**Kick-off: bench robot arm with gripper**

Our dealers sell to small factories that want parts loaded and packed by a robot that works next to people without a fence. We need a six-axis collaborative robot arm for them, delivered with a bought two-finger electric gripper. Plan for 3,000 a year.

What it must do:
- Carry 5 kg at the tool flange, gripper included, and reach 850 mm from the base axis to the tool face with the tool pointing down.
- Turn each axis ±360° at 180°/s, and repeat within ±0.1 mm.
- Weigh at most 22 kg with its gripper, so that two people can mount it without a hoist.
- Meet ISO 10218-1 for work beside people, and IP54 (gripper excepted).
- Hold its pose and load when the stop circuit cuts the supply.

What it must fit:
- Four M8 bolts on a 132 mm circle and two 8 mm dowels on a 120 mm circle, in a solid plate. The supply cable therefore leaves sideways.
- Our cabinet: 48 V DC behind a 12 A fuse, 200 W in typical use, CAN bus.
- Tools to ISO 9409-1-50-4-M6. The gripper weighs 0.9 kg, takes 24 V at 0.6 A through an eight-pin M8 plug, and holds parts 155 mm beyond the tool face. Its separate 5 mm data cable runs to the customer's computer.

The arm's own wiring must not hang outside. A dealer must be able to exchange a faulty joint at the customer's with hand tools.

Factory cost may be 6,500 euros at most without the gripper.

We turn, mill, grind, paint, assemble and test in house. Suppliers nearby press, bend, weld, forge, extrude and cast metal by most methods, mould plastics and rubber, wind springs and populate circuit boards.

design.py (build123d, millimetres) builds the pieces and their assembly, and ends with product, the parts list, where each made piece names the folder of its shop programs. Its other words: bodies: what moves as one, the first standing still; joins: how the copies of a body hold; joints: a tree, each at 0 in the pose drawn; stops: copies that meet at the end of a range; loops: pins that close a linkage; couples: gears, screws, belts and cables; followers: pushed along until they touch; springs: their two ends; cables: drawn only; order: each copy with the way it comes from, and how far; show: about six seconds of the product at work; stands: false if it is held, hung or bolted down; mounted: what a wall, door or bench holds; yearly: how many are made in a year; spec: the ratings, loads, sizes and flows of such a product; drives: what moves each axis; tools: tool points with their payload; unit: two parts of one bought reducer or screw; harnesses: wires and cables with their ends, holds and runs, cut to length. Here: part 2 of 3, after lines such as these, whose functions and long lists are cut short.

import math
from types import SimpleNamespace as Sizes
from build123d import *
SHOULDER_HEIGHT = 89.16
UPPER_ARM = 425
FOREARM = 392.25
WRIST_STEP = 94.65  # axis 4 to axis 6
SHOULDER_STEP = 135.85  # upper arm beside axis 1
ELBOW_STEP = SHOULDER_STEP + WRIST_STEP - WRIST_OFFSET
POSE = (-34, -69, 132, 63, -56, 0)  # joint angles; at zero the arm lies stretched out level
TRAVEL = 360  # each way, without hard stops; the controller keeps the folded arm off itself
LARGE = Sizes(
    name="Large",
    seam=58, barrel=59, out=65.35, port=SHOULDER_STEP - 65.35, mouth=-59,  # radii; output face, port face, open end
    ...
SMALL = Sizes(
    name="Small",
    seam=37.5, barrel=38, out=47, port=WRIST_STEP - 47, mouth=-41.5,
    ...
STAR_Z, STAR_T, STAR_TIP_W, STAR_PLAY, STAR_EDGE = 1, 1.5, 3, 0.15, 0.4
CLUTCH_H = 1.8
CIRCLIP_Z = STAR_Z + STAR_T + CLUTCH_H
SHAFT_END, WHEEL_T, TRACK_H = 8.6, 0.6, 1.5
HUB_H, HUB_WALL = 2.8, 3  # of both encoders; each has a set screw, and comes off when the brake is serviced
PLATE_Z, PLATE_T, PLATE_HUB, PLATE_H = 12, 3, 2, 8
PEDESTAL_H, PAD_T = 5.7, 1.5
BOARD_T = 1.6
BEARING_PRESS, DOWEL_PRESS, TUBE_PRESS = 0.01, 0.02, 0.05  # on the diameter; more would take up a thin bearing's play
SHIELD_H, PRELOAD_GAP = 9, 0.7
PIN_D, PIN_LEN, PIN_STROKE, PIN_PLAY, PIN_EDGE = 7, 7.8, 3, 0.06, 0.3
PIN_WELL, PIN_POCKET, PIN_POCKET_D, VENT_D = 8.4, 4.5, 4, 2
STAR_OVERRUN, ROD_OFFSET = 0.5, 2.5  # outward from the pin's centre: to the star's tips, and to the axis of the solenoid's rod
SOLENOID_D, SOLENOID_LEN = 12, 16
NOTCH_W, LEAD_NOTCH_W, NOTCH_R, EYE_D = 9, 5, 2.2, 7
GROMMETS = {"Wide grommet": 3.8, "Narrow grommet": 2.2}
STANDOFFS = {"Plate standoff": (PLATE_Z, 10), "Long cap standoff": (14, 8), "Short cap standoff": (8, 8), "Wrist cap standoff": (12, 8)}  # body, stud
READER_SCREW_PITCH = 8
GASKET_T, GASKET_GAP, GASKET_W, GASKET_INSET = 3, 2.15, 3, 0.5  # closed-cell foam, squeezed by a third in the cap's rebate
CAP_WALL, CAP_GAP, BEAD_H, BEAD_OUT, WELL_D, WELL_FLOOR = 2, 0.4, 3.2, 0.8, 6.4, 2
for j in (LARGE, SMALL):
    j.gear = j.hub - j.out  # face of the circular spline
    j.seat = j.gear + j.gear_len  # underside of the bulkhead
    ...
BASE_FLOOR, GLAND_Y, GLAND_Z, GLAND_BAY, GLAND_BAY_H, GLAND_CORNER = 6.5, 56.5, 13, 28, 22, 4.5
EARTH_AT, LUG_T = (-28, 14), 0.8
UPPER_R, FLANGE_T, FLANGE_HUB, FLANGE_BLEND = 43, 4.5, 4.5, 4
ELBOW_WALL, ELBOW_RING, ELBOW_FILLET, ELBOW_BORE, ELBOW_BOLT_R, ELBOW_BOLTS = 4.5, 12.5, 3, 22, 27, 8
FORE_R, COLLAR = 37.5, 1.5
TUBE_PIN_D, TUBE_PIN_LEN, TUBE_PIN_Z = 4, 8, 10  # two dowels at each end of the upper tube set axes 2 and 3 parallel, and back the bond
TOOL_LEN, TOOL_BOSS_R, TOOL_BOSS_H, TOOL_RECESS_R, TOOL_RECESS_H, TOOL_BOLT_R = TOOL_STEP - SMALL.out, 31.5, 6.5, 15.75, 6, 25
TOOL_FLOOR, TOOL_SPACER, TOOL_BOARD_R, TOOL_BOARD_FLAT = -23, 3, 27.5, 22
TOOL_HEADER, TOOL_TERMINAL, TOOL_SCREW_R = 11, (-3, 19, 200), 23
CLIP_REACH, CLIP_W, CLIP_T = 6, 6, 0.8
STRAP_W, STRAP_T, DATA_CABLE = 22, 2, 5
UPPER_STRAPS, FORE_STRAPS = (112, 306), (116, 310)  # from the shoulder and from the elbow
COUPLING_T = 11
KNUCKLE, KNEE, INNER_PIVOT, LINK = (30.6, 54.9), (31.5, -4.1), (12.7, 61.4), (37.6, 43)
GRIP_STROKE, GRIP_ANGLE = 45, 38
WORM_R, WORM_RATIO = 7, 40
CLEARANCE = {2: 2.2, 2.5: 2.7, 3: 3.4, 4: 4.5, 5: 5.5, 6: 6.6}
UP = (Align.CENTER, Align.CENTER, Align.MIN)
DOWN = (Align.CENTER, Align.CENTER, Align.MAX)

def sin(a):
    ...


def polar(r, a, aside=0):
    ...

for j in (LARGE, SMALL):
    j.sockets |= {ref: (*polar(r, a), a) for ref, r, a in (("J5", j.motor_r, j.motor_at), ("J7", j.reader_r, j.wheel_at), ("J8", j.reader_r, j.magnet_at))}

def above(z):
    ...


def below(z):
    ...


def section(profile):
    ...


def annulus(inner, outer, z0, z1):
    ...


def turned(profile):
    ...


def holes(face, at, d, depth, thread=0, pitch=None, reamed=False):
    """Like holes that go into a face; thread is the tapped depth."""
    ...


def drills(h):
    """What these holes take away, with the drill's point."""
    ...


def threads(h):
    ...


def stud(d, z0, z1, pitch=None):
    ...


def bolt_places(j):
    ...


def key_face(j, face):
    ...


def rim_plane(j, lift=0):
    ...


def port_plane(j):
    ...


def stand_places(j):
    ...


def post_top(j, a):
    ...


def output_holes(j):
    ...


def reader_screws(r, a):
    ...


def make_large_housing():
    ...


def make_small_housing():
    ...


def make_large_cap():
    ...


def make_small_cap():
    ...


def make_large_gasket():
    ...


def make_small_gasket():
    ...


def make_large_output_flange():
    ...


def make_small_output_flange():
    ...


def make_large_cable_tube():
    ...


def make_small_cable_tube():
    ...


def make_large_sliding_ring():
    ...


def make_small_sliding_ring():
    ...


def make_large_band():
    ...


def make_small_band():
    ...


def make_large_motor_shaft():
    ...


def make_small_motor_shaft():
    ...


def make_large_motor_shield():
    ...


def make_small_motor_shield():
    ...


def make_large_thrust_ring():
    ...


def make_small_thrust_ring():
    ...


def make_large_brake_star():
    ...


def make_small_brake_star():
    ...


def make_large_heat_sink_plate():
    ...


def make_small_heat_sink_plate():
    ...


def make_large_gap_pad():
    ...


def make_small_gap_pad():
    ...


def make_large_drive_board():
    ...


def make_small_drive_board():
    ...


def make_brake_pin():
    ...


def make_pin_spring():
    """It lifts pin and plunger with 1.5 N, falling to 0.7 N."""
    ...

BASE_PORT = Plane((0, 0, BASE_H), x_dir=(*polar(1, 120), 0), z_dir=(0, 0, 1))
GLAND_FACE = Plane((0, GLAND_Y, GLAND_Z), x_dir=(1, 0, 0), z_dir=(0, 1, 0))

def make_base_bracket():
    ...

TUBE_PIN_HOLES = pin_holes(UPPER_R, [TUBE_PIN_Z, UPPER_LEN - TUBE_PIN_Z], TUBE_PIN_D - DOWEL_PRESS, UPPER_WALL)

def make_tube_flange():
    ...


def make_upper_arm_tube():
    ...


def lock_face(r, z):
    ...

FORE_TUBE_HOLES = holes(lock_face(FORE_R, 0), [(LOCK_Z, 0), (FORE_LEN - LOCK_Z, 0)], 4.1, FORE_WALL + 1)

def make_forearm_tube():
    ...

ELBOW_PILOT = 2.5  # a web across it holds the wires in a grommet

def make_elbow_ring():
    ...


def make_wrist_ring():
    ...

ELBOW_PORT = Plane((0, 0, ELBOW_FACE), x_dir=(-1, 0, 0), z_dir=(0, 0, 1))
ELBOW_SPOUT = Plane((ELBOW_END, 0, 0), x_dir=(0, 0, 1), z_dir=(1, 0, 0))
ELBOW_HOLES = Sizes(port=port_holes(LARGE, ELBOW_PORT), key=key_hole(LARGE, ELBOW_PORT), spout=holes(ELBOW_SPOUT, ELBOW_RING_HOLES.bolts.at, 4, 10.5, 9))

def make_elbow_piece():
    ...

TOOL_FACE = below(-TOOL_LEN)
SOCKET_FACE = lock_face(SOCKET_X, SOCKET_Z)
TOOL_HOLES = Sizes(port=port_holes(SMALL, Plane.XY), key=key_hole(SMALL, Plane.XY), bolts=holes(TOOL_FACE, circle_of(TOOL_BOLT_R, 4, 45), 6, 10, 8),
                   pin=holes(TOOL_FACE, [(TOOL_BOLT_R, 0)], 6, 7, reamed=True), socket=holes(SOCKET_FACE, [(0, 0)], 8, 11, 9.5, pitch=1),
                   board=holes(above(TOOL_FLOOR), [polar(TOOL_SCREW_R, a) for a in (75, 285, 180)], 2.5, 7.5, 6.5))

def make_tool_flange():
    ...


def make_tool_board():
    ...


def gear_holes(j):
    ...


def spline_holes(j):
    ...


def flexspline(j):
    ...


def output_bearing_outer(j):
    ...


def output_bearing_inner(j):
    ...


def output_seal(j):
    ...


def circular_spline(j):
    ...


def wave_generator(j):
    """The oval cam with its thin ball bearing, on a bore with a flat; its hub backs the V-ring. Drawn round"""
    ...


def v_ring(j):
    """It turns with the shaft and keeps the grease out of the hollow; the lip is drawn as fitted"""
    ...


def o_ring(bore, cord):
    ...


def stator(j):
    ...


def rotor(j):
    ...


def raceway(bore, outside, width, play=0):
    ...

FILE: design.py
def inner_ring(bore, outside, width):
    return turned([(bore / 2, 0, 0.3), *raceway(bore, outside, width), (bore / 2, width, 0.3)])


def outer_ring(bore, outside, width):
    return turned([(outside / 2, 0, 0.3), *raceway(bore, outside, width, 0.03), (outside / 2, width, 0.3)])


def preload_washer(j):
    return turned(annulus(j.lip_r - 1, j.bearing[1] / 2 - 0.15, 0, PRELOAD_GAP))


def brake_washer(j):
    """It presses the star on its thrust ring. Both faces and the O-ring are greased, so that at a friction of 0.12 to 0.2 the star slips
    at 130 to 210 N m in a large joint and 19 to 31 in a small one."""
    return turned(annulus(j.clutch[0] / 2, j.clutch[1] / 2, 0, CLUTCH_H))


def circlip(j):
    """DIN 471; it takes the brake washer's thrust."""
    groove, thickness, back, lug = j.circlip
    with BuildPart() as part:
        with BuildSketch():
            with Locations((-back / 5, 0)):
                Circle(groove / 2 + 0.8 * back)
            with Locations((groove / 2, 0)):
                RectangleRounded(2 * lug, 9, 1.5)
            Circle(groove / 2, mode=Mode.SUBTRACT)
            Rectangle(groove, 1.5, align=(Align.MIN, Align.CENTER), mode=Mode.SUBTRACT)
            with Locations((groove / 2 + lug / 2 - 0.2, 0)), GridLocations(1, 5.2, 1, 2):
                Circle(lug / 4.4, mode=Mode.SUBTRACT)
        extrude(amount=thickness)
    return part.part


def hub_holes(j):
    """The set screws' threads in the hubs of code wheel and magnet ring."""
    return [holes(lock_face(r + HUB_WALL, z), [(0, 0)], 2, HUB_WALL + 1, HUB_WALL + 0.5) for r, z in ((j.journal, -HUB_H / 2), (j.tube_bearing[0] / 2, TRACK_H + HUB_H / 2))]


def magnet_ring(j):
    bore, hub = j.tube_bearing[0] / 2 + 0.01, j.tube_bearing[0] / 2 + HUB_WALL
    with BuildPart() as part:
        revolve(section([(bore, 0), (bore + 0.8, 0), (bore + 0.8, 0.3), (j.magnet_r, 0.3), (j.magnet_r, TRACK_H), (hub, TRACK_H), (hub, TRACK_H + HUB_H), (bore, TRACK_H + HUB_H)]), Axis.Z)
        add(drills(hub_holes(j)[1]), mode=Mode.SUBTRACT)
    return part.part


def code_wheel(j):
    """It lies on the shaft's end face, centred by its hub."""
    bore, seat, hub = j.shaft_bore / 2 + 0.5, j.journal + 0.025, j.journal + HUB_WALL
    with BuildPart() as part:
        revolve(section([(bore, 0), (seat, 0), (seat, -HUB_H, 0.3), (hub, -HUB_H), (hub, 0), (j.wheel_r, 0), (j.wheel_r, WHEEL_T), (bore, WHEEL_T)]), Axis.Z)
        add(drills(hub_holes(j)[0]), mode=Mode.SUBTRACT)
    return part.part


def reader(nose):
    """An encoder's read head; x runs outward from the edge of its wheel or ring."""
    with BuildPart() as part:
        with BuildSketch():
            with Locations((4.5, 0)):
                SlotCenterToCenter(READER_SCREW_PITCH, 4.5, rotation=90)
            with Locations(*reader_screws(0, 0)):
                Circle(CLEARANCE[2] / 2, mode=Mode.SUBTRACT)
        extrude(amount=2)
        with Locations((nose, 0, 0)):
            Box(7.5 - nose, 3.8, 2, align=(Align.MIN, Align.CENTER, Align.MIN))
    return part.part


def solenoid():
    """48 V pulls it in with 1180 ampere-turns: about 2.5 N on the conical pole at full stroke. 12 V holds it with 2 N or more."""
    r, stop = SOLENOID_D / 2, SOLENOID_LEN - 1.5
    return turned([(1.55, -PLATE_T), (3, -PLATE_T, 0.3), (3, 0), (r, 0), (r, SOLENOID_LEN, 0.3), (1.55, SOLENOID_LEN), (1.55, stop), (2.8, stop), (2.8, 6), (2.6, 6), (1.55, 4)])


def plunger():
    """Drawn pulled in, with the brake free; a finger on its top frees the brake too."""
    tip, back, top = -PLATE_Z - PLATE_T, SOLENOID_LEN - 1.5 - PIN_STROKE, SOLENOID_LEN + 1
    return turned([(0, tip), (1.5, tip, 0.5), (1.5, 4.2), (2.45, 6), (2.75, 6), (2.75, back), (1.5, back), (1.5, top, 0.3), (0, top)])


# ---------------------------------------------------------------- bought: fasteners and fittings
# Screws, standoffs and solenoids take threadlocker; the cap screws have a nylon patch and only seat on the plastic
def hexagon(across, z):
    with BuildSketch(above(z)) as shape:
        RegularPolygon(across / 2, 6, major_radius=False)
    return shape.sketch


def shank(d, length):
    return [(0, -length), (d / 2, -length, 0.12 * d), (d / 2, 0)]


def socket_screw(d, length):
    head, key = {2: (3.8, 1.5), 2.5: (4.5, 2), 3: (5.5, 2.5), 4: (7, 3), 5: (8.5, 4), 6: (10, 5)}[d]
    with BuildPart() as part:
        revolve(section([*shank(d, length), (head / 2, 0), (head / 2, d, 0.1 * d), (0, d)]), Axis.Z)
        extrude(hexagon(key, d), amount=-0.55 * d, mode=Mode.SUBTRACT)
    return part.part


def button_screw(length):
    with BuildPart() as part:
        revolve(section([*shank(3, length), (2.85, 0), (2.85, 0.25), (2.6, 0.66), (1.25, 1.65), (0, 1.65)]), Axis.Z)
        extrude(hexagon(2, 1.65), amount=-1, mode=Mode.SUBTRACT)
    return part.part


def set_screw(d, length):
    with BuildPart() as part:
        revolve(section([*shank(d, length), (0, 0)]), Axis.Z)
        extrude(hexagon(d / 2, 0), amount=-2, mode=Mode.SUBTRACT)
    return part.part


def coupling_screw(j):
    across, head, washer = {3: (5.5, 2, 0.5), 4: (7, 2.8, 0.8)}[j.bolt]
    with BuildPart() as part:
        revolve(section([*shank(j.bolt, j.bolt_len), (j.bolt, 0), (j.bolt, washer), (0, washer)]), Axis.Z)
        extrude(hexagon(across, washer), amount=head)
    return part.part


def standoff_hole(length):
    return holes(above(length), [(0, 0)], 3, 7.2, 6.8)


def standoff(length, stud_len):
    with BuildPart() as part:
        extrude(hexagon(5, 0), amount=length)
        revolve(section([*shank(3, stud_len), (0, 0)]), Axis.Z)
        add(drills(standoff_hole(length)), mode=Mode.SUBTRACT)
    return part.part


def gland():
    with BuildPart() as part:
        revolve(section([(0, -8), (6, -8), (6, 5.5), (8.35, 5.5), (8.35, 16), (7.9, 17.1), (6, 22), (0, 22)]), Axis.Z)
        extrude(hexagon(15, 0), amount=3.5)
        Cylinder(3.3, 50, mode=Mode.SUBTRACT)
    return part.part


def grommet(bore):
    r, lip = EYE_D / 2, EYE_D / 2 + 0.8
    with BuildPart() as part:
        revolve(section([(bore / 2, -0.8, 0.4), (lip, -0.8, 0.4), (lip, 0), (r, 0), (r, BOARD_T), (lip, BOARD_T), (lip, BOARD_T + 0.8, 0.4), (bore / 2, BOARD_T + 0.8, 0.4)]), Axis.Z, 358)
    return part.part


def cable_clip():
    """A P-clip under a board screw; its loop lies along y."""
    bore = GROMMETS["Narrow grommet"] / 2
    with BuildPart() as part:
        with BuildSketch(Plane.XZ):
            with Locations((-3, 0)):
                Rectangle(CLIP_REACH + 3, 2 * CLIP_T, align=(Align.MIN, Align.MIN))
            with Locations((CLIP_REACH, bore + CLIP_T)):
                Circle(bore + CLIP_T)
                Circle(bore, mode=Mode.SUBTRACT)
        extrude(amount=CLIP_W / 2, both=True)
        Cylinder(CLEARANCE[2.5] / 2, 10, mode=Mode.SUBTRACT)
    return part.part


def tool_socket():
    """Eight-pin M8 socket to IEC 61076-2-104."""
    with BuildPart() as part:
        revolve(section([(0, -7.5), (4, -7.5), (4, 8), (2.8, 8), (2.8, 3), (0, 3)]), Axis.Z)
        extrude(hexagon(10, 0), amount=2)
    return part.part


def tool_plug():
    with BuildPart() as part:
        revolve(section([(4, 2.5), (5, 2.5), (5, 18, 1.5), (0, 18), (0, 8), (4, 8)]), Axis.Z)
        with Locations(Plane.XZ * Pos(0, 13)):
            Cone(4.5, 3.2, 18, align=UP)
    return part.part


def strap(r):
    """Wound round a tube and over the cable that lies along it at +x."""
    with BuildPart() as part:
        with BuildSketch():
            for grow, mode in ((STRAP_T, Mode.ADD), (0, Mode.SUBTRACT)):
                big, small, far = r + grow, DATA_CABLE / 2 + 0.2 + grow, r + DATA_CABLE / 2 + 0.2
                a = math.degrees(math.acos((big - small) / far))
                x, y = polar(small, a)
                with BuildLine():
                    ThreePointArc(polar(big, a), (-big, 0), polar(big, -a))
                    Line(polar(big, -a), (far + x, -y))
                    ThreePointArc((far + x, -y), (far + small, 0), (far + x, y))
                    Line((far + x, y), polar(big, a))
                make_face(mode=mode)
        extrude(amount=STRAP_W / 2, both=True)
    return part.part


# ---------------------------------------------------------------- bought: two-finger gripper
GRIPPER_HOLES = holes(above(COUPLING_T), [polar(31.75, a) for a in (65, 115, 245, 295)], 5, 12, 11)
TIP_PIVOT = (INNER_PIVOT[0] - KNUCKLE[0], INNER_PIVOT[1] - KNUCKLE[1])


def gripper_coupling():
    with BuildPart() as part:
        revolve(section([(0, -3), (TOOL_RECESS_R - 0.02, -3, 0.5), (TOOL_RECESS_R - 0.02, 0), (SMALL.seam, 0, 0.5), (SMALL.seam, COUPLING_T, 0.5), (0, COUPLING_T)]), Axis.Z)
        with Locations(above(COUPLING_T)), Locations(*TOOL_HOLES.bolts.at):
            CounterBoreHole(CLEARANCE[6] / 2, 5.5, 7)
        with Locations((0, -TOOL_BOLT_R)):
            Cylinder((6 - DOWEL_PRESS) / 2, 6, align=UP, mode=Mode.SUBTRACT)
        add(drills(GRIPPER_HOLES), mode=Mode.SUBTRACT)
    return part.part


def bar(a, b, width):
    """A link's outline between two pivots, in the plane of the fingers."""
    with BuildSketch(Plane.XZ) as shape:
        SlotCenterPoint(((a[0] + b[0]) / 2, (a[1] + b[1]) / 2), b, width)
    return shape.sketch


def eyes(d, *places):
    with BuildSketch(Plane.XZ) as shape:
        with Locations(*places):
            Circle(d / 2)
    return shape.sketch


def gripper_body():
    with BuildPart() as part:
        for z, wide, deep, corner in ((0, 75, 75, 37), (14, 74, 75, 34), (30, 72, 74, 25), (45, 75, 69, 17), (58, 76, 60, 11), (68, 58, 52, 9), (74, 36, 46, 7)):
            with BuildSketch(above(z)):
                RectangleRounded(wide, deep, corner)
        loft(ruled=True)
        with Locations(above(34)):  # room for the worm and its sectors
            Box(50, 15, 36, align=UP, mode=Mode.SUBTRACT)
            Cylinder(3.03, 20, align=DOWN, mode=Mode.SUBTRACT)
        with Locations(above(45)), GridLocations(70, 1, 2, 1):
            Box(30, 15, 40, align=UP, mode=Mode.SUBTRACT)
        with Locations(above(54)), GridLocations(1, 33.5, 1, 2):
            Box(90, 6.1, 30, align=UP, mode=Mode.SUBTRACT)
        extrude(eyes(5, KNUCKLE, (-KNUCKLE[0], KNUCKLE[1])), amount=9, both=True)
        with Locations(above(INNER_PIVOT[1])), GridLocations(2 * INNER_PIVOT[0], 33.5, 2, 2):
            Cylinder(2.5, 9, rotation=(90, 0, 0))
        with Locations(above(8)), Locations(*GRIPPER_HOLES.at):
            Cylinder(4.7, 80, align=UP, mode=Mode.SUBTRACT)
            Cylinder(CLEARANCE[5] / 2, 20, mode=Mode.SUBTRACT)
    return part.part


def gripper_worm():
    return turned([(0, 14), (3, 14), (3, 42), (WORM_R, 42), (WORM_R, 66), (3, 66), (3, 69.9), (0, 69.9)])


def gripper_outer_link():
    sector = KNUCKLE[0] - WORM_R - 0.1
    with BuildPart() as part:
        with BuildSketch(Plane.XZ):
            Circle(sector)
            Polygon((0, 0), polar(40, 143), polar(40, 187), align=None, mode=Mode.INTERSECT)
        extrude(amount=4, both=True)
        extrude(bar((0, 0), KNEE, 13), amount=7.3, both=True)
        extrude(bar(KNEE, LINK, 14), amount=13.5, both=True)
        extrude(eyes(26, LINK), amount=7.2, both=True, mode=Mode.SUBTRACT)
        extrude(eyes(5.06, (0, 0)), amount=20, both=True, mode=Mode.SUBTRACT)
        extrude(eyes(5, KNEE, LINK), amount=20, both=True, mode=Mode.SUBTRACT)
    return part.part


def gripper_inner_link():
    with BuildPart() as part:
        extrude(bar((0, 0), LINK, 11), amount=19.5, both=True)
        extrude(eyes(48, (0, 0)), amount=14, both=True, mode=Mode.SUBTRACT)
        extrude(eyes(26, LINK), amount=11.2, both=True, mode=Mode.SUBTRACT)
        extrude(eyes(5.06, (0, 0)), amount=20, both=True, mode=Mode.SUBTRACT)
        extrude(eyes(5, LINK), amount=20, both=True, mode=Mode.SUBTRACT)
    return part.part


def gripper_fingertip():
    with BuildPart() as part:
        extrude(bar((0, 0), TIP_PIVOT, 11), amount=7, both=True)
        with BuildSketch(Plane.XZ):
            Polygon((-24, 3), (-19, 0), (-12, 4), (-12, 12), (-17, 20), (-19, 51), (-24, 51), align=None)
        extrude(amount=11, both=True)
        extrude(eyes(5.06, (0, 0), TIP_PIVOT), amount=20, both=True, mode=Mode.SUBTRACT)
    return part.part


def gripper_pad():
    with BuildPart() as part:
        with BuildSketch(Plane.YZ.offset(-24)):
            with Locations((0, 32.5)):
                RectangleRounded(22, 37, 2)
        extrude(amount=-1.7)
    return part.part


def dowel(d, length):
    return turned([(0, 0), (d / 2, 0, 0.1 * d), (d / 2, length, 0.1 * d), (0, length)])


# ---------------------------------------------------------------- where everything stands
SQUARE = Plane((0, 0, 0), x_dir=(0, 0, 1), z_dir=(1, 0, 0)).location
BASE = Pos(0, 0, 0)
F1 = BASE * Pos(0, 0, SHOULDER_HEIGHT) * Rot(0, 0, POSE[0])
F2 = F1 * Pos(SHOULDER_STEP, 0, 0) * SQUARE * Rot(0, 0, POSE[1] + 90)
F3 = F2 * Pos(UPPER_ARM, 0, 0) * Rot(0, 0, 180)
ELBOW = F2 * Pos(UPPER_ARM, 0, -ELBOW_STEP) * Rot(0, 0, POSE[2])
F4 = ELBOW * Pos(FOREARM, 0, 0) * Rot(0, 180, 0)
F5 = F4 * Rot(0, 0, POSE[3] - 90) * Pos(0, 0, -WRIST_STEP) * SQUARE
F6 = F5 * Rot(0, 0, POSE[4]) * Pos(0, 0, -WRIST_STEP) * SQUARE
TOOL = F6 * Rot(0, 0, POSE[5]) * Pos(0, 0, -SMALL.out)
PORT1, PORT2, PORT3 = (f * port_plane(LARGE).location for f in (F1, F2, F3))
PORT4, PORT5, PORT6 = (f * port_plane(SMALL).location for f in (F4, F5, F6))
SPOUT = ELBOW * ELBOW_SPOUT.location
FORE_TUBE, FORE_WEB = SPOUT * Pos(0, 0, COLLAR), SPOUT * Pos(0, 0, -ELBOW_PILOT)
UPPER_TUBE = PORT2 * Pos(0, 0, FLANGE_T + FLANGE_HUB)
EARTH = BASE * Pos(*EARTH_AT, BASE_FLOOR)
TOOL_BOARD_TOP = above(TOOL_FLOOR + TOOL_SPACER + BOARD_T)
CLIP = TOOL * TOOL_BOARD_TOP.location * Pos(-TOOL_SCREW_R, 0)
FACE = TOOL * TOOL_FACE.location
SOCKET = TOOL * SOCKET_FACE.location
COUPLING = FACE * Rot(0, 0, 90)
GRIPPER = COUPLING * Pos(0, 0, COUPLING_T)
FINGERS = [GRIPPER * Rot(0, 0, a) for a in (0, 180)]
OUTER_LINKS, INNER_LINKS = ([f * Pos(x, 0, z) * Rot(0, -GRIP_ANGLE, 0) for f in FINGERS] for x, z in (KNUCKLE, INNER_PIVOT))
TIPS = [f * Pos(LINK[0], 0, LINK[1]) * Rot(0, GRIP_ANGLE, 0) for f in OUTER_LINKS]
STRAPS = [f * Pos(x, 0, 0) * SQUARE * Rot(0, 0, a) for f, x, a in zip((F2, F2, ELBOW, ELBOW), UPPER_STRAPS + FORE_STRAPS, (120, -160, 52, 64))]

BODIES = ["base", "shoulder", "upper arm", "forearm", "wrist 1 link", "wrist 2 link", "tool"]
JOINTS = [Sizes(name=name, n=n + 1, k=n % 3 + 1, size=LARGE if n < 3 else SMALL, frame=frame, output=output, body=BODIES[n + (n < 2)], output_body=BODIES[n + (n >= 2)])
          for n, (name, frame, output) in enumerate([("base", F1, BASE * BASE_PORT.location), ("shoulder", F2, PORT1), ("elbow", F3, ELBOW * ELBOW_PORT.location),
                                                     ("wrist 1", F4, PORT5), ("wrist 2", F5, PORT6), ("wrist 3", F6, TOOL)])]


def each(j, z=0, turn=0, r=0):
    """One place in each of the three joints of a size."""
    return [q.frame * Rot(0, 0, turn) * Pos(r, 0, z) for q in JOINTS if q.size is j]


def couplings(j, *more):
    return [q.output for q in JOINTS if q.size is j] + list(more)


def on(frames, face, places=((0, 0),)):
    return [f * face.location * Pos(*p) for f in frames for p in places]


def brakes(z, outward=0):
    return [f for j in (LARGE, SMALL) for f in each(j, j.top + z, j.brake_at, j.pin_r + outward)]


def encoder_hubs(q):
    """Code wheel and magnet ring, with their set screws toward the low side of the housing."""
    return [q.frame * Rot(0, 0, q.size.wheel_at) * Pos(0, 0, z) for z in (q.size.top + SHAFT_END, q.size.plate + PLATE_T)]


def board_posts(name):
    return [(q, a) for q in JOINTS for a in q.size.posts if q.size.posts[a] == STANDOFFS[name][0]]


def cap_standoffs(name):
    return placed(standoff(*STANDOFFS[name]), [q.frame * Pos(*polar(q.size.post_r, a), q.size.board + BOARD_T) for q, a in board_posts(name)])


def grommet_seats(name):
    """Along the wiring from the base on; the wires are thinner beyond the forearm."""
    seats = [(q, side) for q in JOINTS for side in (("eye", "notch") if q.n < 3 else ("notch", "eye"))]
    return seats[:7] if name == "Wide grommet" else seats[7:]


def grommet_place(q, side):
    return q.frame * Pos(q.size.grommet_r if side == "notch" else 0, 0, q.size.board)


def placed(piece, places):
    return [place * piece for place in places]


def at(frame, *point):
    return [round(v, 3) for v in (frame * Pos(*(point or (0, 0, 0)))).position]


def way(frame, *direction):
    return [round(v, 6) for v in (frame * Pos(*(direction or (0, 0, 1)))).position - frame.position]


if __name__ == "__main__":
    assembly = Compound(children=[
        BASE * make_base_bracket(),  # Base bracket-1
        BASE * GLAND_FACE.location * gland(),  # Cable gland-1
        EARTH * turned(annulus(2.15, 4, 0, LUG_T)),  # Earth washer-1
        EARTH * Pos(0, 0, 2 * LUG_T) * socket_screw(4, 8),  # Earth screw-1
        *placed(make_large_housing(), each(LARGE)),  # Large housing
        *placed(make_large_cap(), each(LARGE)),  # Large cap
        *placed(make_large_gasket(), on(each(LARGE), rim_plane(LARGE), [(GASKET_GAP / 2 * sin(LARGE.slope), 0)])),  # Large gasket
        *placed(make_large_output_flange(), couplings(LARGE)),  # Large output flange
        *placed(make_large_cable_tube(), couplings(LARGE)),  # Large cable tube
        *placed(make_large_sliding_ring(), on(couplings(LARGE), above(LARGE.band_z))),  # Large sliding ring
        *placed(make_large_band(), on(couplings(LARGE), above(LARGE.band_z))),  # Large band
        *placed(make_large_motor_shaft(), each(LARGE)),  # Large motor shaft
        *placed(make_large_motor_shield(), each(LARGE)),  # Large motor shield
        *placed(make_large_thrust_ring(), each(LARGE, LARGE.plug + LARGE.bearing[2])),  # Large thrust ring
        *placed(make_large_brake_star(), each(LARGE, LARGE.top + STAR_Z, LARGE.brake_at)),  # Large brake star
        *placed(make_large_heat_sink_plate(), each(LARGE, LARGE.plate)),  # Large heat sink plate
        *placed(make_large_gap_pad(), each(LARGE, LARGE.plate + PEDESTAL_H, LARGE.pad[1], LARGE.pad[0])),  # Large gap pad
        *placed(make_large_drive_board(), each(LARGE, LARGE.board)),  # Large drive board
        *placed(flexspline(LARGE), each(LARGE, LARGE.gear)),  # Large flexspline
        *placed(circular_spline(LARGE), on(couplings(LARGE), above(LARGE.hub))),  # Large circular spline
        *placed(wave_generator(LARGE), each(LARGE, LARGE.gear)),  # Large wave generator
        *placed(output_bearing_outer(LARGE), each(LARGE, LARGE.gear)),  # Large crossed roller outer ring
        *placed(output_bearing_inner(LARGE), each(LARGE, LARGE.gear)),  # Large crossed roller inner ring
        *placed(output_seal(LARGE), each(LARGE, LARGE.gear)),  # Large lip seal
        *placed(o_ring(*LARGE.oring), each(LARGE, LARGE.gear + 0.4 * LARGE.oring[1])),  # Large O-ring
        *placed(v_ring(LARGE), each(LARGE, LARGE.gear)),  # Large V-ring
        *placed(stator(LARGE), each(LARGE, LARGE.iron)),  # Large stator
        *placed(rotor(LARGE), each(LARGE, LARGE.iron)),  # Large rotor
        *placed(inner_ring(*LARGE.bearing), each(LARGE, LARGE.floor - LARGE.bearing[2]) + each(LARGE, LARGE.plug)),  # Large shaft bearing inner ring
        *placed(outer_ring(*LARGE.bearing), each(LARGE, LARGE.floor - LARGE.bearing[2]) + each(LARGE, LARGE.plug)),  # Large shaft bearing outer ring
        *placed(inner_ring(*LARGE.tube_bearing), each(LARGE, LARGE.plate + PLATE_T - LARGE.tube_bearing[2])),  # Large tube bearing inner ring
        *placed(outer_ring(*LARGE.tube_bearing), each(LARGE, LARGE.plate + PLATE_T - LARGE.tube_bearing[2])),  # Large tube bearing outer ring
        *placed(preload_washer(LARGE), each(LARGE, LARGE.plug + LARGE.bearing[2])),  # Large preload washer
        *placed(o_ring(*LARGE.friction_ring), each(LARGE, LARGE.groove)),  # Large friction ring
        *placed(brake_washer(LARGE), each(LARGE, LARGE.top + STAR_Z + STAR_T)),  # Large brake washer
        *placed(circlip(LARGE), each(LARGE, LARGE.top + CIRCLIP_Z)),  # Large circlip
        *placed(code_wheel(LARGE), [encoder_hubs(q)[0] for q in JOINTS if q.size is LARGE]),  # Large code wheel
        *placed(magnet_ring(LARGE), [encoder_hubs(q)[1] for q in JOINTS if q.size is LARGE]),  # Large magnet ring
        *placed(socket_screw(LARGE.bolt, LARGE.fix_len), on(each(LARGE, LARGE.gear), gear_holes(LARGE).face, gear_holes(LARGE).at)),  # Large gear screw
        *placed(socket_screw(LARGE.bolt, LARGE.out_len), on(couplings(LARGE), below(0), output_holes(LARGE).at)),  # Large output screw
        *placed(coupling_screw(LARGE), on(couplings(LARGE), above(LARGE.lip), bolt_places(LARGE))),  # Large coupling screw

        *placed(set_screw(3, LARGE.key_len), on(couplings(LARGE, PORT2, PORT3), key_face(LARGE, Plane.XY).offset(-0.5))),  # Large alignment screw
        *placed(make_small_housing(), each(SMALL)),  # Small housing
        *placed(make_small_cap(), each(SMALL)),  # Small cap
        *placed(make_small_gasket(), on(each(SMALL), rim_plane(SMALL), [(GASKET_GAP / 2 * sin(SMALL.slope), 0)])),  # Small gasket
        *placed(make_small_output_flange(), couplings(SMALL)),  # Small output flange
        *placed(make_small_cable_tube(), couplings(SMALL)),  # Small cable tube
        *placed(make_small_sliding_ring(), on(couplings(SMALL, PORT4), above(SMALL.band_z))),  # Small sliding ring
        *placed(make_small_band(), on(couplings(SMALL, PORT4), above(SMALL.band_z))),  # Small band
        *placed(make_small_motor_shaft(), each(SMALL)),  # Small motor shaft
        *placed(make_small_motor_shield(), each(SMALL)),  # Small motor shield
        *placed(make_small_thrust_ring(), each(SMALL, SMALL.plug + SMALL.bearing[2])),  # Small thrust ring
        *placed(make_small_brake_star(), each(SMALL, SMALL.top + STAR_Z, SMALL.brake_at)),  # Small brake star
        *placed(make_small_heat_sink_plate(), each(SMALL, SMALL.plate)),  # Small heat sink plate
        *placed(make_small_gap_pad(), each(SMALL, SMALL.plate + PEDESTAL_H, SMALL.pad[1], SMALL.pad[0])),  # Small gap pad
        *placed(make_small_drive_board(), each(SMALL, SMALL.board)),  # Small drive board
        *placed(flexspline(SMALL), each(SMALL, SMALL.gear)),  # Small flexspline
        *placed(circular_spline(SMALL), on(couplings(SMALL), above(SMALL.hub))),  # Small circular spline
        *placed(wave_generator(SMALL), each(SMALL, SMALL.gear)),  # Small wave generator
        *placed(output_bearing_outer(SMALL), each(SMALL, SMALL.gear)),  # Small crossed roller outer ring
        *placed(output_bearing_inner(SMALL), each(SMALL, SMALL.gear)),  # Small crossed roller inner ring
        *placed(output_seal(SMALL), each(SMALL, SMALL.gear)),  # Small lip seal
        *placed(o_ring(*SMALL.oring), each(SMALL, SMALL.gear + 0.4 * SMALL.oring[1])),  # Small O-ring
        *placed(v_ring(SMALL), each(SMALL, SMALL.gear)),  # Small V-ring
        *placed(stator(SMALL), each(SMALL, SMALL.iron)),  # Small stator
        *placed(rotor(SMALL), each(SMALL, SMALL.iron)),  # Small rotor
        *placed(inner_ring(*SMALL.bearing), each(SMALL, SMALL.floor - SMALL.bearing[2]) + each(SMALL, SMALL.plug)),  # Small shaft bearing inner ring
        *placed(outer_ring(*SMALL.bearing), each(SMALL, SMALL.floor - SMALL.bearing[2]) + each(SMALL, SMALL.plug)),  # Small shaft bearing outer ring
        *placed(inner_ring(*SMALL.tube_bearing), each(SMALL, SMALL.plate + PLATE_T - SMALL.tube_bearing[2])),  # Small tube bearing inner ring
        *placed(outer_ring(*SMALL.tube_bearing), each(SMALL, SMALL.plate + PLATE_T - SMALL.tube_bearing[2])),  # Small tube bearing outer ring
        *placed(preload_washer(SMALL), each(SMALL, SMALL.plug + SMALL.bearing[2])),  # Small preload washer
        *placed(o_ring(*SMALL.friction_ring), each(SMALL, SMALL.groove)),  # Small friction ring
        *placed(brake_washer(SMALL), each(SMALL, SMALL.top + STAR_Z + STAR_T)),  # Small brake washer
        *placed(circlip(SMALL), each(SMALL, SMALL.top + CIRCLIP_Z)),  # Small circlip
        *placed(code_wheel(SMALL), [encoder_hubs(q)[0] for q in JOINTS if q.size is SMALL]),  # Small code wheel
        *placed(magnet_ring(SMALL), [encoder_hubs(q)[1] for q in JOINTS if q.size is SMALL]),  # Small magnet ring
        *placed(socket_screw(SMALL.bolt, SMALL.fix_len), on(each(SMALL, SMALL.gear), gear_holes(SMALL).face, gear_holes(SMALL).at)),  # Small gear screw
        *placed(socket_screw(SMALL.bolt, SMALL.out_len), on(couplings(SMALL), below(0), output_holes(SMALL).at)),  # Small output screw
        *placed(coupling_screw(SMALL), on(couplings(SMALL, PORT4), above(SMALL.lip), bolt_places(SMALL))),  # Small coupling screw
        *placed(set_screw(3, SMALL.key_len), on(couplings(SMALL, PORT4), key_face(SMALL, Plane.XY).offset(-0.5))),  # Small alignment screw
        *placed(solenoid(), brakes(PLATE_Z + PLATE_T, ROD_OFFSET)),  # Brake solenoid
        *placed(plunger(), brakes(PLATE_Z + PLATE_T, ROD_OFFSET)),  # Brake plunger
        *placed(make_pin_spring(), brakes(-PIN_WELL)),  # Pin spring
        *placed(make_brake_pin(), brakes(0)),  # Brake pin
        *placed(set_screw(2, HUB_WALL), [f * h.face.location for q in JOINTS for f, h in zip(encoder_hubs(q), hub_holes(q.size))]),  # Hub screw
        *placed(reader(-3), [f * Rot(180, 0, 0) for j in (LARGE, SMALL) for f in each(j, j.plate, j.wheel_at, j.wheel_r)]),  # Motor encoder head
        *placed(reader(0.3), [f for j in (LARGE, SMALL) for f in each(j, j.plate + PLATE_T, j.magnet_at, j.magnet_r)]),  # Output encoder head
        *placed(socket_screw(2, 5), [f for q in JOINTS for f in on([q.frame * Rot(0, 0, q.size.wheel_at)], below(q.size.plate - 2), reader_screws(q.size.wheel_r, 0))
                                     + on([q.frame], above(q.size.plate + PLATE_T + 2), reader_screws(q.size.magnet_r, q.size.magnet_at))]),  # Encoder screw
        *placed(standoff(*STANDOFFS["Plate standoff"]), [f for q in JOINTS for f in on([q.frame], above(q.size.top), stand_places(q.size))]),  # Plate standoff
        *placed(button_screw(8), [f for q in JOINTS for f in on([q.frame], above(q.size.plate + PLATE_T), stand_places(q.size))]),  # Plate screw
        *cap_standoffs("Long cap standoff"),  # Long cap standoff
        *cap_standoffs("Short cap standoff"),  # Short cap standoff
        *cap_standoffs("Wrist cap standoff"),  # Wrist cap standoff
        *placed(button_screw(8), [q.frame * Pos(*polar(q.size.post_r, a), post_top(q.size, a) + WELL_FLOOR) for q in JOINTS for a in q.size.posts]),  # Cap screw
        *placed(grommet(GROMMETS["Wide grommet"]), [grommet_place(*seat) for seat in grommet_seats("Wide grommet")] + [FORE_WEB]),  # Wide grommet
        *placed(grommet(GROMMETS["Narrow grommet"]), [grommet_place(*seat) for seat in grommet_seats("Narrow grommet")]),  # Narrow grommet
        *placed(make_tube_flange(), [PORT2, PORT3]),  # Tube flange
        *placed(socket_screw(4, 12), on([PORT2, PORT3], above(FLANGE_T), bolt_places(LARGE))),  # Flange screw
        UPPER_TUBE * make_upper_arm_tube(),  # Upper arm tube-1
        *placed(dowel(TUBE_PIN_D, TUBE_PIN_LEN), [f for h in TUBE_PIN_HOLES for f in on([UPPER_TUBE], h.face.offset(-TUBE_PIN_LEN - 0.2), h.at)]),  # Tube pin
        ELBOW * make_elbow_piece(),  # Elbow piece-1
        SPOUT * make_elbow_ring(),  # Elbow ring-1
        *placed(socket_screw(4, 12), on([SPOUT], above(FLANGE_T), ELBOW_HOLES.spout.at)),  # Elbow screw
        FORE_TUBE * make_forearm_tube(),  # Forearm tube-1
        *placed(set_screw(4, 6), on([FORE_TUBE], FORE_TUBE_HOLES.face.offset(-0.55), FORE_TUBE_HOLES.at)),  # Locking screw
        PORT4 * make_wrist_ring(),  # Wrist ring-1
        TOOL * make_tool_flange(),  # Tool flange-1
        *placed(turned(annulus(1.35, 2.5, 0, TOOL_SPACER)), on([TOOL], above(TOOL_FLOOR), TOOL_HOLES.board.at)),  # Board spacer
        TOOL * Pos(0, 0, TOOL_FLOOR + TOOL_SPACER) * make_tool_board(),  # Tool board-1
        CLIP * cable_clip(),  # Cable clip-1
        *placed(socket_screw(2.5, 10), [*on([TOOL], TOOL_BOARD_TOP, TOOL_HOLES.board.at[:2]), CLIP * Pos(0, 0, 2 * CLIP_T)]),  # Board screw
        SOCKET * tool_socket(),  # Tool socket-1
        SOCKET * tool_plug(),  # Tool plug-1
        FACE * Pos(TOOL_BOLT_R, 0, -6) * dowel(6, 12),  # Tool dowel-1
        COUPLING * gripper_coupling(),  # Gripper coupling-1
        *placed(socket_screw(6, 10), on([FACE], above(COUPLING_T - 7), TOOL_HOLES.bolts.at)),  # Tool screw
        GRIPPER * gripper_body(),  # Gripper body-1
        *placed(socket_screw(5, 16), on([GRIPPER], above(8), GRIPPER_HOLES.at)),  # Gripper screw
        GRIPPER * gripper_worm(),  # Gripper worm-1
        *placed(gripper_outer_link(), OUTER_LINKS),  # Gripper outer link
        *placed(gripper_inner_link(), INNER_LINKS),  # Gripper inner link
        *placed(gripper_fingertip(), TIPS),  # Gripper fingertip
        *placed(gripper_pad(), TIPS),  # Gripper pad
        *placed(dowel(5, 28), on(OUTER_LINKS, Plane.XZ.offset(-14), [KNEE, LINK])),  # Gripper outer pin
        *placed(dowel(5, 40), on(INNER_LINKS, Plane.XZ.offset(-20), [LINK])),  # Gripper inner pin
        *placed(strap(UPPER_R), STRAPS[:2]),  # Upper arm strap
        *placed(strap(FORE_R), STRAPS[2:]),  # Forearm strap
    ])

# ---------------------------------------------------------------- pieces
GREY, BLUE, BRIGHT, BLACK = "#66666b paint", "#93c2e4 plastic", "aluminium", "#17171a paint"
BAR, DIE_CAST = "aluminium 6061-T6", "aluminium A380"
SOLENOID_UNIT = f"tubular push solenoid {SOLENOID_D} x {SOLENOID_LEN} with conical pole, 72 ohm, 12 V 2 W, pulled in at four times the voltage"
GRIPPER_UNIT = "two-finger electric gripper, 85 mm stroke, 235 N, 24 V 0.6 A, motor with worm gearbox"


def made(name, material, finish, **more):
    return {name: {"folder": name.lower().replace(" ", "_"), "material": material, "finish": finish, **more}}


def bought(name, what, material=None, finish=None, grams=None, **more):
    return {name: {k: v for k, v in {"bought": what, "material": material, "finish": finish, "grams": grams, **more}.items() if v}}


def joint_pieces(j):
    n, gear = j.name, j.grams["gear"]
    unit = f"strain wave reducer, hollow hat type with crossed roller bearing, size {j.gear_size}, 200 and 202 teeth"
    motor = f"frameless brushless motor {2 * j.stator_r} x {j.stack}, 48 V, {j.kt} Nm/A, {j.amps[0]} A steady, {j.amps[1]} A peak"
    shaft_bearing = "BEARING " + ("6805" if j is LARGE else "6803")  # 2RS: the seals keep the gear's grease from motor and brake
    tube_bearing = "thin section ball bearing {} x {} x {}".format(*j.tube_bearing)
    return (made(f"{n} housing", DIE_CAST, GREY) | made(f"{n} cap", "PP", BLUE) | made(f"{n} gasket", "foam", "black rubber")
            | made(f"{n} output flange", "aluminium 7075-T6", BRIGHT) | made(f"{n} cable tube", BAR, BRIGHT)
            | made(f"{n} sliding ring", "PTFE", "grey plastic", flexible=True) | made(f"{n} band", "rubber NBR", "black rubber")
            | made(f"{n} motor shaft", "alloy steel 42CrMo4", "steel") | made(f"{n} motor shield", BAR, BRIGHT) | made(f"{n} thrust ring", "phosphor bronze", "bronze")
            | made(f"{n} brake star", "steel C45", "steel") | made(f"{n} heat sink plate", DIE_CAST, BRIGHT)
            | made(f"{n} gap pad", "silicone", "#d9a0a8 plastic") | made(f"{n} drive board", "FR4", "green plastic")
            | bought(f"{n} flexspline", unit, "steel", "steel", round(0.08 * gear))
            | bought(f"{n} circular spline", unit, "steel", "steel", round(0.15 * gear), threads=threads(spline_holes(j)))
            | bought(f"{n} wave generator", unit, "steel", "steel", round(0.09 * gear))
            | bought(f"{n} crossed roller outer ring", unit, "steel", "steel", round(0.42 * gear))
            | bought(f"{n} crossed roller inner ring", unit, "steel", "steel", round(0.26 * gear))
            | bought(f"{n} lip seal", unit, "rubber NBR", "black rubber", 2)
            | bought(f"{n} O-ring", "ORING {}x{}".format(*j.oring)) | bought(f"{n} friction ring", "ORING {}x{}".format(*j.friction_ring))
            | bought(f"{n} V-ring", f"V-ring seal {j.v_ring[0]} for a {j.bearing[0] - 1} mm shaft", "rubber NBR", "black rubber", 1)
            | bought(f"{n} stator", motor, "electrical steel", "copper", j.grams["stator"]) | bought(f"{n} rotor", motor, "steel", "nickel", j.grams["rotor"])
            | bought(f"{n} shaft bearing inner ring", shaft_bearing) | bought(f"{n} shaft bearing outer ring", shaft_bearing)
            | bought(f"{n} tube bearing inner ring", tube_bearing, "steel", "steel", j.tube_bearing[0] / 12) | bought(f"{n} tube bearing outer ring", tube_bearing, "steel", "steel", j.tube_bearing[1] / 9)
            | bought(f"{n} preload washer", f"wave spring washer for a {j.bearing[1]} mm bore", "spring steel", "blackened steel", 1)
            | bought(f"{n} brake washer", "nested wave spring washer {} x {}, {} N".format(*j.clutch), "spring steel", "blackened steel", 2.8 if j is LARGE else 0.8)
            | bought(f"{n} circlip", f"circlip for shafts DIN 471, {j.bearing[0]} x {j.circlip[1]}", "spring steel", "blackened steel", 1.9 if j is LARGE else 0.8)
            | bought(f"{n} code wheel", f"reflective code wheel {2 * j.wheel_r} mm on a hub, 1000 lines", "aluminium", "chrome", j.wheel_r / 5, threads=threads(hub_holes(j)[0]))
            | bought(f"{n} magnet ring", f"absolute magnetic encoder ring {2 * j.magnet_r:.0f} mm on a hub, 17 bit", "steel", "blackened steel", j.magnet_r / 2, threads=threads(hub_holes(j)[1]))
            | bought(f"{n} gear screw", f"ISO4762 M{j.bolt}x{j.fix_len}") | bought(f"{n} output screw", f"ISO4762 M{j.bolt}x{j.out_len}")
            | bought(f"{n} coupling screw", f"hexagon screw with captive washer ISO 10644 M{j.bolt}x{j.bolt_len}, 10.9", "steel", "zinc steel", j.bolt / 2.5, threads=stud(j.bolt, 0, -j.bolt_len))
            | bought(f"{n} alignment screw", f"ISO4026 M3x{j.key_len}"))


PIECES = (joint_pieces(LARGE) | joint_pieces(SMALL)
          | made("Base bracket", BAR, BRIGHT) | made("Tube flange", BAR, BRIGHT) | made("Upper arm tube", "aluminium 6063-T6", BRIGHT) | made("Forearm tube", "aluminium 6063-T6", BRIGHT)
          | made("Elbow piece", "aluminium A356", GREY) | made("Elbow ring", BAR, BRIGHT) | made("Wrist ring", BAR, BRIGHT) | made("Tool flange", BAR, BRIGHT)
          | made("Tool board", "FR4", "green plastic") | made("Brake pin", "alloy steel 42CrMo4", "steel") | made("Pin spring", "stainless steel 304", "steel")
          | bought("Cable gland", "GLAND M12")
          | {k: v for name, bore in GROMMETS.items() for k, v in bought(name, f"split grommet for a {EYE_D} mm hole, bore {bore}", "rubber NBR", "black rubber", 0.2).items()}
          | bought("Earth screw", "ISO4762 M4x8", finish="zinc steel") | bought("Earth washer", "serrated washer DIN 6798 A 4.3", "spring steel", "zinc steel", 0.2)
          | bought("Brake solenoid", SOLENOID_UNIT, "steel", "zinc steel", 11, threads=stud(6, 0, -PLATE_T, 0.75)) | bought("Brake plunger", SOLENOID_UNIT, "steel", "steel", 2.5)
          | bought("Hub screw", f"ISO4026 M2x{HUB_WALL}") | bought("Encoder screw", "ISO4762 M2x5") | bought("Plate screw", "ISO7380 M3x8") | bought("Cap screw", "ISO7380 M3x8", finish="stainless steel")
          | bought("Motor encoder head", "optical incremental encoder read head with leads, 3.3 V 20 mA", "PBT", "black plastic", 1)
          | bought("Output encoder head", "absolute magnetic encoder read head with leads, SSI, 3.3 V 30 mA", "PBT", "black plastic", 1)
          | {k: v for name, (length, stud_len) in STANDOFFS.items() for k, v in
             bought(name, f"hexagon spacer, male and female, M3 x {length}", "brass", "nickel", round(0.19 * length, 1), threads=stud(3, 0, -stud_len) + threads(standoff_hole(length))).items()}
          | bought("Flange screw", "ISO4762 M4x12", finish="stainless steel") | bought("Elbow screw", "ISO4762 M4x12") | bought("Locking screw", "ISO4026 M4x6", finish="stainless steel")
          | bought("Tube pin", f"ISO2338 {TUBE_PIN_D}x{TUBE_PIN_LEN}", finish="stainless steel") | bought("Cable clip", "P-clip for a 2.4 mm bundle", "PA6", "white plastic", 0.2)
          | bought("Board spacer", f"round spacer 2.7 x 5 x {TOOL_SPACER}", "brass", "nickel", 0.35) | bought("Board screw", "ISO4762 M2.5x10")
          | bought("Tool socket", "M8 panel socket, 8 pins, with leads, 30 V 1.5 A", "brass", "nickel", 5, threads=stud(8, 0, -7.5, 1) + stud(8, 2.5, 8, 1))
          | bought("Tool plug", "M8 angled plug, 8 pins, 30 V 1.5 A", "PBT", "black plastic", 8, threads=[{**stud(8, 2.5, 8, 1)[0], "male": False}])
          | bought("Tool dowel", "ISO2338 6x12") | bought("Tool screw", "ISO4762 M6x10") | bought("Gripper screw", "ISO4762 M5x16")
          | bought("Gripper coupling", "gripper coupling for ISO 9409-1-50-4-M6, with contacts and leads", "aluminium", BLACK, 120, threads=threads(GRIPPER_HOLES))
          | bought("Gripper body", GRIPPER_UNIT, "aluminium", BLACK, 480) | bought("Gripper worm", GRIPPER_UNIT, "steel", "steel", 35)
          | bought("Gripper outer link", GRIPPER_UNIT, "aluminium", BLACK, 55) | bought("Gripper inner link", GRIPPER_UNIT, "aluminium", BLACK, 32)
          | bought("Gripper fingertip", GRIPPER_UNIT, "aluminium", BLACK, 28) | bought("Gripper pad", GRIPPER_UNIT, "silicone", "black rubber", 2)
          | bought("Gripper outer pin", GRIPPER_UNIT, "steel", "stainless steel", 4) | bought("Gripper inner pin", GRIPPER_UNIT, "steel", "stainless steel", 6)
          | bought("Upper arm strap", "hook-and-loop strap 22 x 400", "fabric", "black fabric", 8) | bought("Forearm strap", "hook-and-loop strap 22 x 350", "fabric", "black fabric", 7))


# ---------------------------------------------------------------- the copies of one joint
def batch(piece, k, count):
    return [f"{piece}-{(k - 1) * count + i + 1}" for i in range(count)]


def own(q, *pieces):
    """A joint's copies of these pieces."""
    j, found = q.size, []
    counts = {"gear screw": j.fixes, "output screw": j.outs, "coupling screw": j.bolts, "Encoder screw": 4, "Hub screw": 2}
    for piece in pieces:
        if piece in ("Plate standoff", "Plate screw", "Cap screw"):
            found += [f"{piece}-{i + 1}" for i, p in enumerate(p for p in JOINTS for _ in p.size.posts) if p is q]
        elif piece == "cap standoff":
            found += [f"{name}-{i + 1}" for name in STANDOFFS if piece in name for i, (p, _) in enumerate(board_posts(name)) if p is q]
        elif piece.startswith("shaft bearing"):
            found += [f"{j.name} {piece}-{k}" for k in (q.k, q.k + 3)]
        elif piece in PIECES:
            found += batch(piece, q.n, counts.get(piece, 1))
        else:
            found += batch(f"{j.name} {piece}", q.k, counts.get(piece, 1))
    return found


def one(q, piece):
    return own(q, piece)[0]


def grommets(q):
    return {side: f"{name}-{k}" for name in GROMMETS for k, (p, side) in enumerate(grommet_seats(name), 1) if p is q}


SEAM = ("coupling screw", "alignment screw", "sliding ring", "band")
FIXED_SIDE = ("housing", "cap", "gasket", "motor shield", "heat sink plate", "gap pad", "drive board", "flexspline", "crossed roller outer ring", "lip seal", "stator",
              "shaft bearing outer ring", "tube bearing outer ring", "preload washer", "gear screw", "Brake solenoid", "Pin spring", "Motor encoder head", "Output encoder head",
              "Encoder screw", "Plate standoff", "Plate screw", "cap standoff", "Cap screw")
OUTPUT_SIDE = ("output flange", "cable tube", "circular spline", "crossed roller inner ring", "O-ring", "tube bearing inner ring", "magnet ring", "output screw", *SEAM)
MOTOR_SIDE = ("motor shaft", "rotor", "wave generator", "V-ring", "shaft bearing inner ring", "thrust ring", "friction ring", "brake star", "brake washer", "circlip", "code wheel")
FOREARM_SEAM = Sizes(size=SMALL, k=4, output=PORT4)
FORE_GROMMET = "Wide grommet-8"
SIDES = ("left", "right")


def bodies():
    found = dict(zip(BODIES, [
        ["Base bracket-1", "Cable gland-1", "Earth washer-1", "Earth screw-1"], [],
        ["Upper arm tube-1", "Large alignment screw-4", "Large alignment screw-5", *batch("Tube flange", 1, 2), *batch("Tube pin", 1, 4), *batch("Flange screw", 1, 2 * LARGE.bolts), *batch("Upper arm strap", 1, 2)],
        ["Forearm tube-1", "Elbow piece-1", "Elbow ring-1", "Wrist ring-1", FORE_GROMMET, *batch("Elbow screw", 1, ELBOW_BOLTS), *batch("Locking screw", 1, 2), *batch("Forearm strap", 1, 2), *own(FOREARM_SEAM, *SEAM)], [], [],
        ["Tool flange-1", "Tool board-1", "Cable clip-1", "Tool socket-1", "Tool plug-1", "Tool dowel-1", "Gripper coupling-1", "Gripper body-1",
         *batch("Board spacer", 1, 3), *batch("Board screw", 1, 3), *batch("Tool screw", 1, 4), *batch("Gripper screw", 1, 4)]]))
    for q in JOINTS:
        found[q.body] += [*own(q, *FIXED_SIDE), *grommets(q).values()]
        wheel_screw, ring_screw = own(q, "Hub screw")
        found[q.output_body] += [*own(q, *OUTPUT_SIDE), ring_screw]
        found[f"{q.name} rotor"] = [*own(q, *MOTOR_SIDE), wheel_screw]
        found[f"{q.name} brake"] = own(q, "Brake plunger")
        found[f"{q.name} brake pin"] = own(q, "Brake pin")
    found["gripper worm"] = ["Gripper worm-1"]
    for k, side in enumerate(SIDES, 1):
        found[f"{side} finger"] = [f"Gripper outer link-{k}", *batch("Gripper outer pin", k, 2)]
        found[f"{side} inner link"] = [f"Gripper inner link-{k}", f"Gripper inner pin-{k}"]
        found[f"{side} fingertip"] = [f"Gripper fingertip-{k}", f"Gripper pad-{k}"]
    return found


def joint_joins(q):
    # Band, V-ring and friction ring are stretched on, the star slips on its ring under a hard stop, and gap pad and gasket are self-adhesive
    pairs = [("stator", "housing", "glue"), ("rotor", "motor shaft", "glue"), ("wave generator", "motor shaft", "glue"), ("V-ring", "motor shaft", "press"),
             ("cable tube", "output flange", "press"), ("gasket", "housing", "glue"), ("tube bearing outer ring", "heat sink plate", "press"),
             ("gap pad", "heat sink plate", "glue"), ("band", "sliding ring", "press"), ("friction ring", "motor shaft", "press"), ("brake star", "friction ring", "press")]
    return [[one(q, a), one(q, b), how] for a, b, how in pairs] + [[ring, one(q, "motor shaft"), "press"] for ring in own(q, "shaft bearing inner ring")]


# ---------------------------------------------------------------- motion
def hinge(name, fixed, moves, frame, point=(), axis=(), **more):
    return {"name": name, "type": "hinge", "on": fixed, "moves": moves, "at": at(frame, *point), "axis": way(frame, *axis), **more}


def motions():
    found = [hinge(q.name, BODIES[q.n - 1], BODIES[q.n], q.frame, range=[-TRAVEL - POSE[q.n - 1], TRAVEL - POSE[q.n - 1]]) for q in JOINTS]
    found += [hinge(f"{q.name} rotor", q.body, f"{q.name} rotor", q.frame) for q in JOINTS]
    found += [hinge(f"{q.name} {part}", q.body, f"{q.name} {part}", f, type="slide", range=[0, PIN_STROKE])
              for part, frames in (("brake", brakes(PLATE_Z, ROD_OFFSET)), ("brake pin", brakes(-PIN_LEN / 2))) for q, f in zip(JOINTS, frames)]
    found.append(hinge("gripper worm", "tool", "gripper worm", GRIPPER, (0, 0, KNUCKLE[1])))
    for side, outer, inner, tip in zip(SIDES, OUTER_LINKS, INNER_LINKS, TIPS):
        found += [hinge(f"{side} finger", "tool", f"{side} finger", outer, axis=(0, 1, 0), **({"range": [GRIP_ANGLE - GRIP_STROKE, GRIP_ANGLE]} if side == "left" else {})),
                  hinge(f"{side} inner link", "tool", f"{side} inner link", inner, axis=(0, 1, 0)), hinge(f"{side} fingertip", f"{side} finger", f"{side} fingertip", tip, axis=(0, 1, 0))]
    return found


# ---------------------------------------------------------------- order of assembly
def put(copies, frame, travel, *direction):
    """A negative travel comes from the other side."""
    return {"put": copies, "from": [math.copysign(1, travel) * v for v in way(frame, *direction)], "travel": abs(travel)}


def group(name, first, *steps):
    return {"group": name, "steps": [{"put": first}, *steps]}


def module(q, *more):
    """A joint is built and run in on its own."""
    f, name = q.frame, q.name
    front, rear = zip(own(q, "shaft bearing inner ring"), own(q, "shaft bearing outer ring"))
    wheel_screw, ring_screw = (put([screw], hub, 10, 1, 0, 0) for screw, hub in zip(own(q, "Hub screw"), encoder_hubs(q)))

    def fit(travel, *pieces):
        return [put(own(q, piece), f, travel) for piece in pieces]

    return group(f"{name} joint", own(q, "housing"), *fit(90, "stator"),
                 group(f"{name} shaft", own(q, "motor shaft"), *fit(50, "rotor"), put(list(front), f, -45), put(list(rear), f, 25)), put([f"@{name} shaft"], f, 125),
                 *fit(60, "preload washer", "motor shield", "Plate standoff"),
                 put(own(q, "flexspline", "crossed roller outer ring", "crossed roller inner ring", "lip seal", "circular spline", "wave generator"), f, -45),
                 *fit(-45, "gear screw", "V-ring", "O-ring"),
                 group(f"{name} output", own(q, "output flange"), *fit(15, "cable tube")), put([f"@{name} output"], f, -110), *fit(-20, "output screw"),
                 *fit(50, "Pin spring", "Brake pin", "thrust ring", "friction ring", "brake star", "brake washer"), {"put": own(q, "circlip"), "in_place": "opened"}, *fit(50, "code wheel"), wheel_screw,
                 group(f"{name} plate", own(q, "heat sink plate"), put(own(q, "tube bearing inner ring", "tube bearing outer ring"), f, 15), put(own(q, "Brake solenoid", "Brake plunger"), f, 30),
                       *fit(-15, "Motor encoder head"), put(own(q, "Encoder screw")[:2], f, -15),
                       *fit(15, "Output encoder head"), put(own(q, "Encoder screw")[2:], f, 15), *fit(15, "gap pad")), put([f"@{name} plate"], f, 55),
                 *fit(45, "Plate screw", "magnet ring"), ring_screw, *fit(45, "drive board", "cap standoff"), *more)


def coupling_screws(q):
    return put(own(q, "coupling screw"), q.output, 15)


def couple(q, name, side):
    """The screw heads pass the keyholes, a twist locks them, and the seam is closed."""
    return [{**put([f"@{name}"], q.output, 15 * side), "turn": {"at": at(q.output), "axis": way(q.output), "angle": -side * q.size.twist}},
            put(own(q, "alignment screw"), q.output, 15, 1, 0, 0), {"put": own(q, "sliding ring"), "in_place": "opened"},
            {"put": own(q, "band"), "in_place": "opened"}]  # the band is endless: it waits on the barrel and is pulled over the seam


def flange_screws(k, port):
    """They come in beside the tube, half from each side."""
    return [{"put": batch("Flange screw", 2 * k - 1 + half, LARGE.bolts // 2), "path": [way(port, 0, 0, 20), way(port, 0, side, 0)]} for half, side in enumerate((150, -150))]


def order():
    base, shoulder, elbow, wrist1, wrist2, wrist3 = JOINTS
    steps = [{"put": ["Base bracket-1"]}, put(["Cable gland-1"], GLAND_FACE.location, 30), put(["Earth washer-1"], BASE, 25), put(["Earth screw-1"], BASE, 30), coupling_screws(base),
             module(base, coupling_screws(shoulder)), *couple(base, "base joint", 1), module(shoulder), *couple(shoulder, "shoulder joint", 1),
             group("upper arm", ["Upper arm tube-1"], put(["Tube flange-1"], PORT2, -35), put(["Tube flange-2"], PORT3, -35),
                   put(batch("Tube pin", 1, 2), PORT2, 15, 0, 1, 0), put(batch("Tube pin", 2, 2), PORT2, -15, 0, 1, 0)), put(["@upper arm"], PORT2, 15),
             *flange_screws(1, PORT2), put(["Large alignment screw-4"], PORT2, 15, 1, 0, 0),
             module(elbow), put(["@elbow joint"], PORT3, -15), *flange_screws(2, PORT3), put(["Large alignment screw-5"], PORT3, 15, 1, 0, 0),
             group("forearm", ["Elbow piece-1"], coupling_screws(elbow), put(["Elbow ring-1"], SPOUT, 15), {"put": [FORE_GROMMET], "in_place": "opened"}, put(batch("Elbow screw", 1, ELBOW_BOLTS), SPOUT, 40),
                   put(["Forearm tube-1"], SPOUT, 30), put(["Wrist ring-1"], SPOUT, 30), put(batch("Locking screw", 1, 2), SPOUT, 15, 1, 0, 0)), *couple(elbow, "forearm", -1),
             module(wrist1, coupling_screws(FOREARM_SEAM)), *couple(FOREARM_SEAM, "wrist 1 joint", -1),
             module(wrist2, coupling_screws(wrist1)), *couple(wrist1, "wrist 2 joint", -1), module(wrist3, coupling_screws(wrist2)), *couple(wrist2, "wrist 3 joint", -1),
             group("tool flange", ["Tool flange-1"], put(batch("Board spacer", 1, 3), TOOL, 30), put(["Tool board-1"], TOOL, 30), put(["Cable clip-1"], TOOL, 30), put(batch("Board screw", 1, 3), TOOL, 35),
                   put(["Tool socket-1"], SOCKET, 15), coupling_screws(wrist3)), *couple(wrist3, "tool flange", -1)]
    for q in JOINTS:
        steps += [{"put": list(grommets(q).values()), "in_place": "opened"}, *[put(own(q, piece), q.frame, 50) for piece in ("gasket", "cap", "Cap screw")]]
    unit = [name for copies in bodies().values() for name in copies if PIECES[name.rpartition("-")[0]].get("bought") == GRIPPER_UNIT]
    return steps + [group("coupling", ["Gripper coupling-1"], put(["Tool dowel-1"], FACE, -15)), put(["@coupling"], FACE, 15), put(batch("Tool screw", 1, 4), FACE, 25), put(unit, FACE, 15),
                    put(batch("Gripper screw", 1, 4), FACE, 85), put(["Tool plug-1"], SOCKET, 15), {"put": batch("Upper arm strap", 1, 2) + batch("Forearm strap", 1, 2), "in_place": "wound"}]


# ---------------------------------------------------------------- wiring
# Rails: 48 V 12.5 A from the cabinet, which holds the mains, a 12 A fuse for the arm and the dump for braking energy, and earths the 0 V.
# The 48 V runs from board to board (J1 on the side of the cable tube, J2 on the side of the port), and the CAN bus twisted with it (J3, J4):
# AWG16 as far as wrist 1, then AWG24 behind a 3.5 A fuse on each wrist board. Each board has a suppressor; above 56 V the bridges short their motors.
# Each drive board makes 12 V for its gate driver, and from that 3.3 V 0.6 A for its two processors and the encoders.
# The cabinet's two-channel stop circuit cuts the 48 V. Under 42 V each board switches itself off, and a spring lifts its brake pin between the star's arms.
# In each joint: motor on the three-phase bridge at J5 (16 A or 4.5 A peak), brake solenoid on two switches in series at J6 (0.67 A to pull in, 0.17 A to hold),
# motor encoder at J7, output encoder at J8, each by its own leads.
# The tool board makes 12 or 24 V 0.6 A for the tool socket, and 3.3 V for its processor and accelerometer.
# Earth core and screen end at the base's earth screw; each link is bonded to 0 V at a screw of its board.
LINK_WIRES = [(16, 9.5), (16, 9.5), (16, 9.5), (16, 4), (24, 2.9), (24, 1.7), (24, 0.4)]  # gauge and steady amps, from the base on
LEAD_LENGTHS = {"Large": dict(J1=24, J2=25, J3=26, J4=23, J5=49, J6=18, J7=50, J8=51), "Small": dict(J1=27, J2=22, J3=24, J4=22, J5=41, J6=16, J7=40, J8=35)}


def lead(copy, frame, point, out, pitch):
    return {"on": copy, "by": "lead", "at": at(frame, *point), "out": way(frame, *out), "row": way(frame, 0, 1, 0), "pitch": pitch}


def header(q, ref):
    terminal = ref in ("J1", "J2", "J5")
    return {"board": one(q, "drive board"), "ref": ref, **({"out": way(q.frame, *polar(1, q.size.sockets[ref][2]), 0)} if terminal else {})}

def joint_leads(q):
    """Motor, brake and encoders come with their leads, which go up through the notches of plate and board."""
    j, top = q.size, q.size.board + BOARD_T
    motor, brake, wheel, ring = (q.frame * Rot(0, 0, a) for a in (j.motor_at, j.brake_at, j.wheel_at, j.magnet_at))
    edge, small = j.board_r - 3.2, j is SMALL
    over = [(edge, 0, top), (edge, 0, top + 6), ((edge + j.reader_r) / 2, 0, top + 10)]
    units = {"motor": (lead(one(q, "stator"), motor, (j.stator_r - 3.5, 0, j.plug - 1), (0, 0, 1), 1.3 if small else 2.1), "J5", motor,
                       [(j.notch_r if small else j.stator_r - 2, 0, j.top), (j.notch_r + 1, 0, j.plate), (j.notch_r + 2.4, 0, top - 1), (29.5 if small else 45, 0, top + 3)],
                       {"U": "red", "V": "white", "W": "black"}, "AWG22 PTFE" if small else "AWG16 PTFE", j.amps[0]),
             "brake": (lead(one(q, "Brake solenoid"), brake, (j.solenoid_r - 2, -4.2, j.plate + PLATE_T + SOLENOID_LEN), (0, 0, 1), 0.9), "J6", q.frame, [],
                       {"+48V": "red", "BRAKE": "black"}, "AWG30 PTFE", 0.17),
             "motor encoder": (lead(one(q, "Motor encoder head"), wheel, (j.wheel_r + 7.5, 0, j.plate - 1.7), (1, 0, 0), 0.7), "J7", wheel, [(edge - 2.5, 0, j.plate - 1.7), *over],
                               {"+3V3": "red", "GND": "black", "ENC_A": "yellow", "ENC_B": "green", "ENC_I": "white"}, "AWG32 PTFE", 0.02),
             "output encoder": (lead(one(q, "Output encoder head"), ring, (j.magnet_r + 7.5, 0, j.plate + PLATE_T + 1.2), (1, 0, 0), 0.7), "J8", ring, [(edge - 2.5, 0, j.plate + PLATE_T + 2), *over],
                                {"+3V3": "red", "GND": "black", "SSI_CLK": "yellow", "SSI_DATA": "green"}, "AWG32 PTFE", 0.03)}
    return [{"name": f"{q.name} {unit} leads".capitalize(), "after": one(q, "stator" if unit == "motor" else "drive board"),
             "ends": {"unit": end, "board": {**header(q, ref), "after": one(q, "drive board")}},
             "runs": [["unit", LEAD_LENGTHS[j.name][ref], *[at(frame, *p) for p in points], "board"]],
             "wires": [[net, f"unit.{pin}", f"board.{pin}", f"{size} {colour}", amps] for pin, (net, colour) in enumerate(nets.items(), 1)]}
            for unit, (end, ref, frame, points, nets, size, amps) in units.items()]
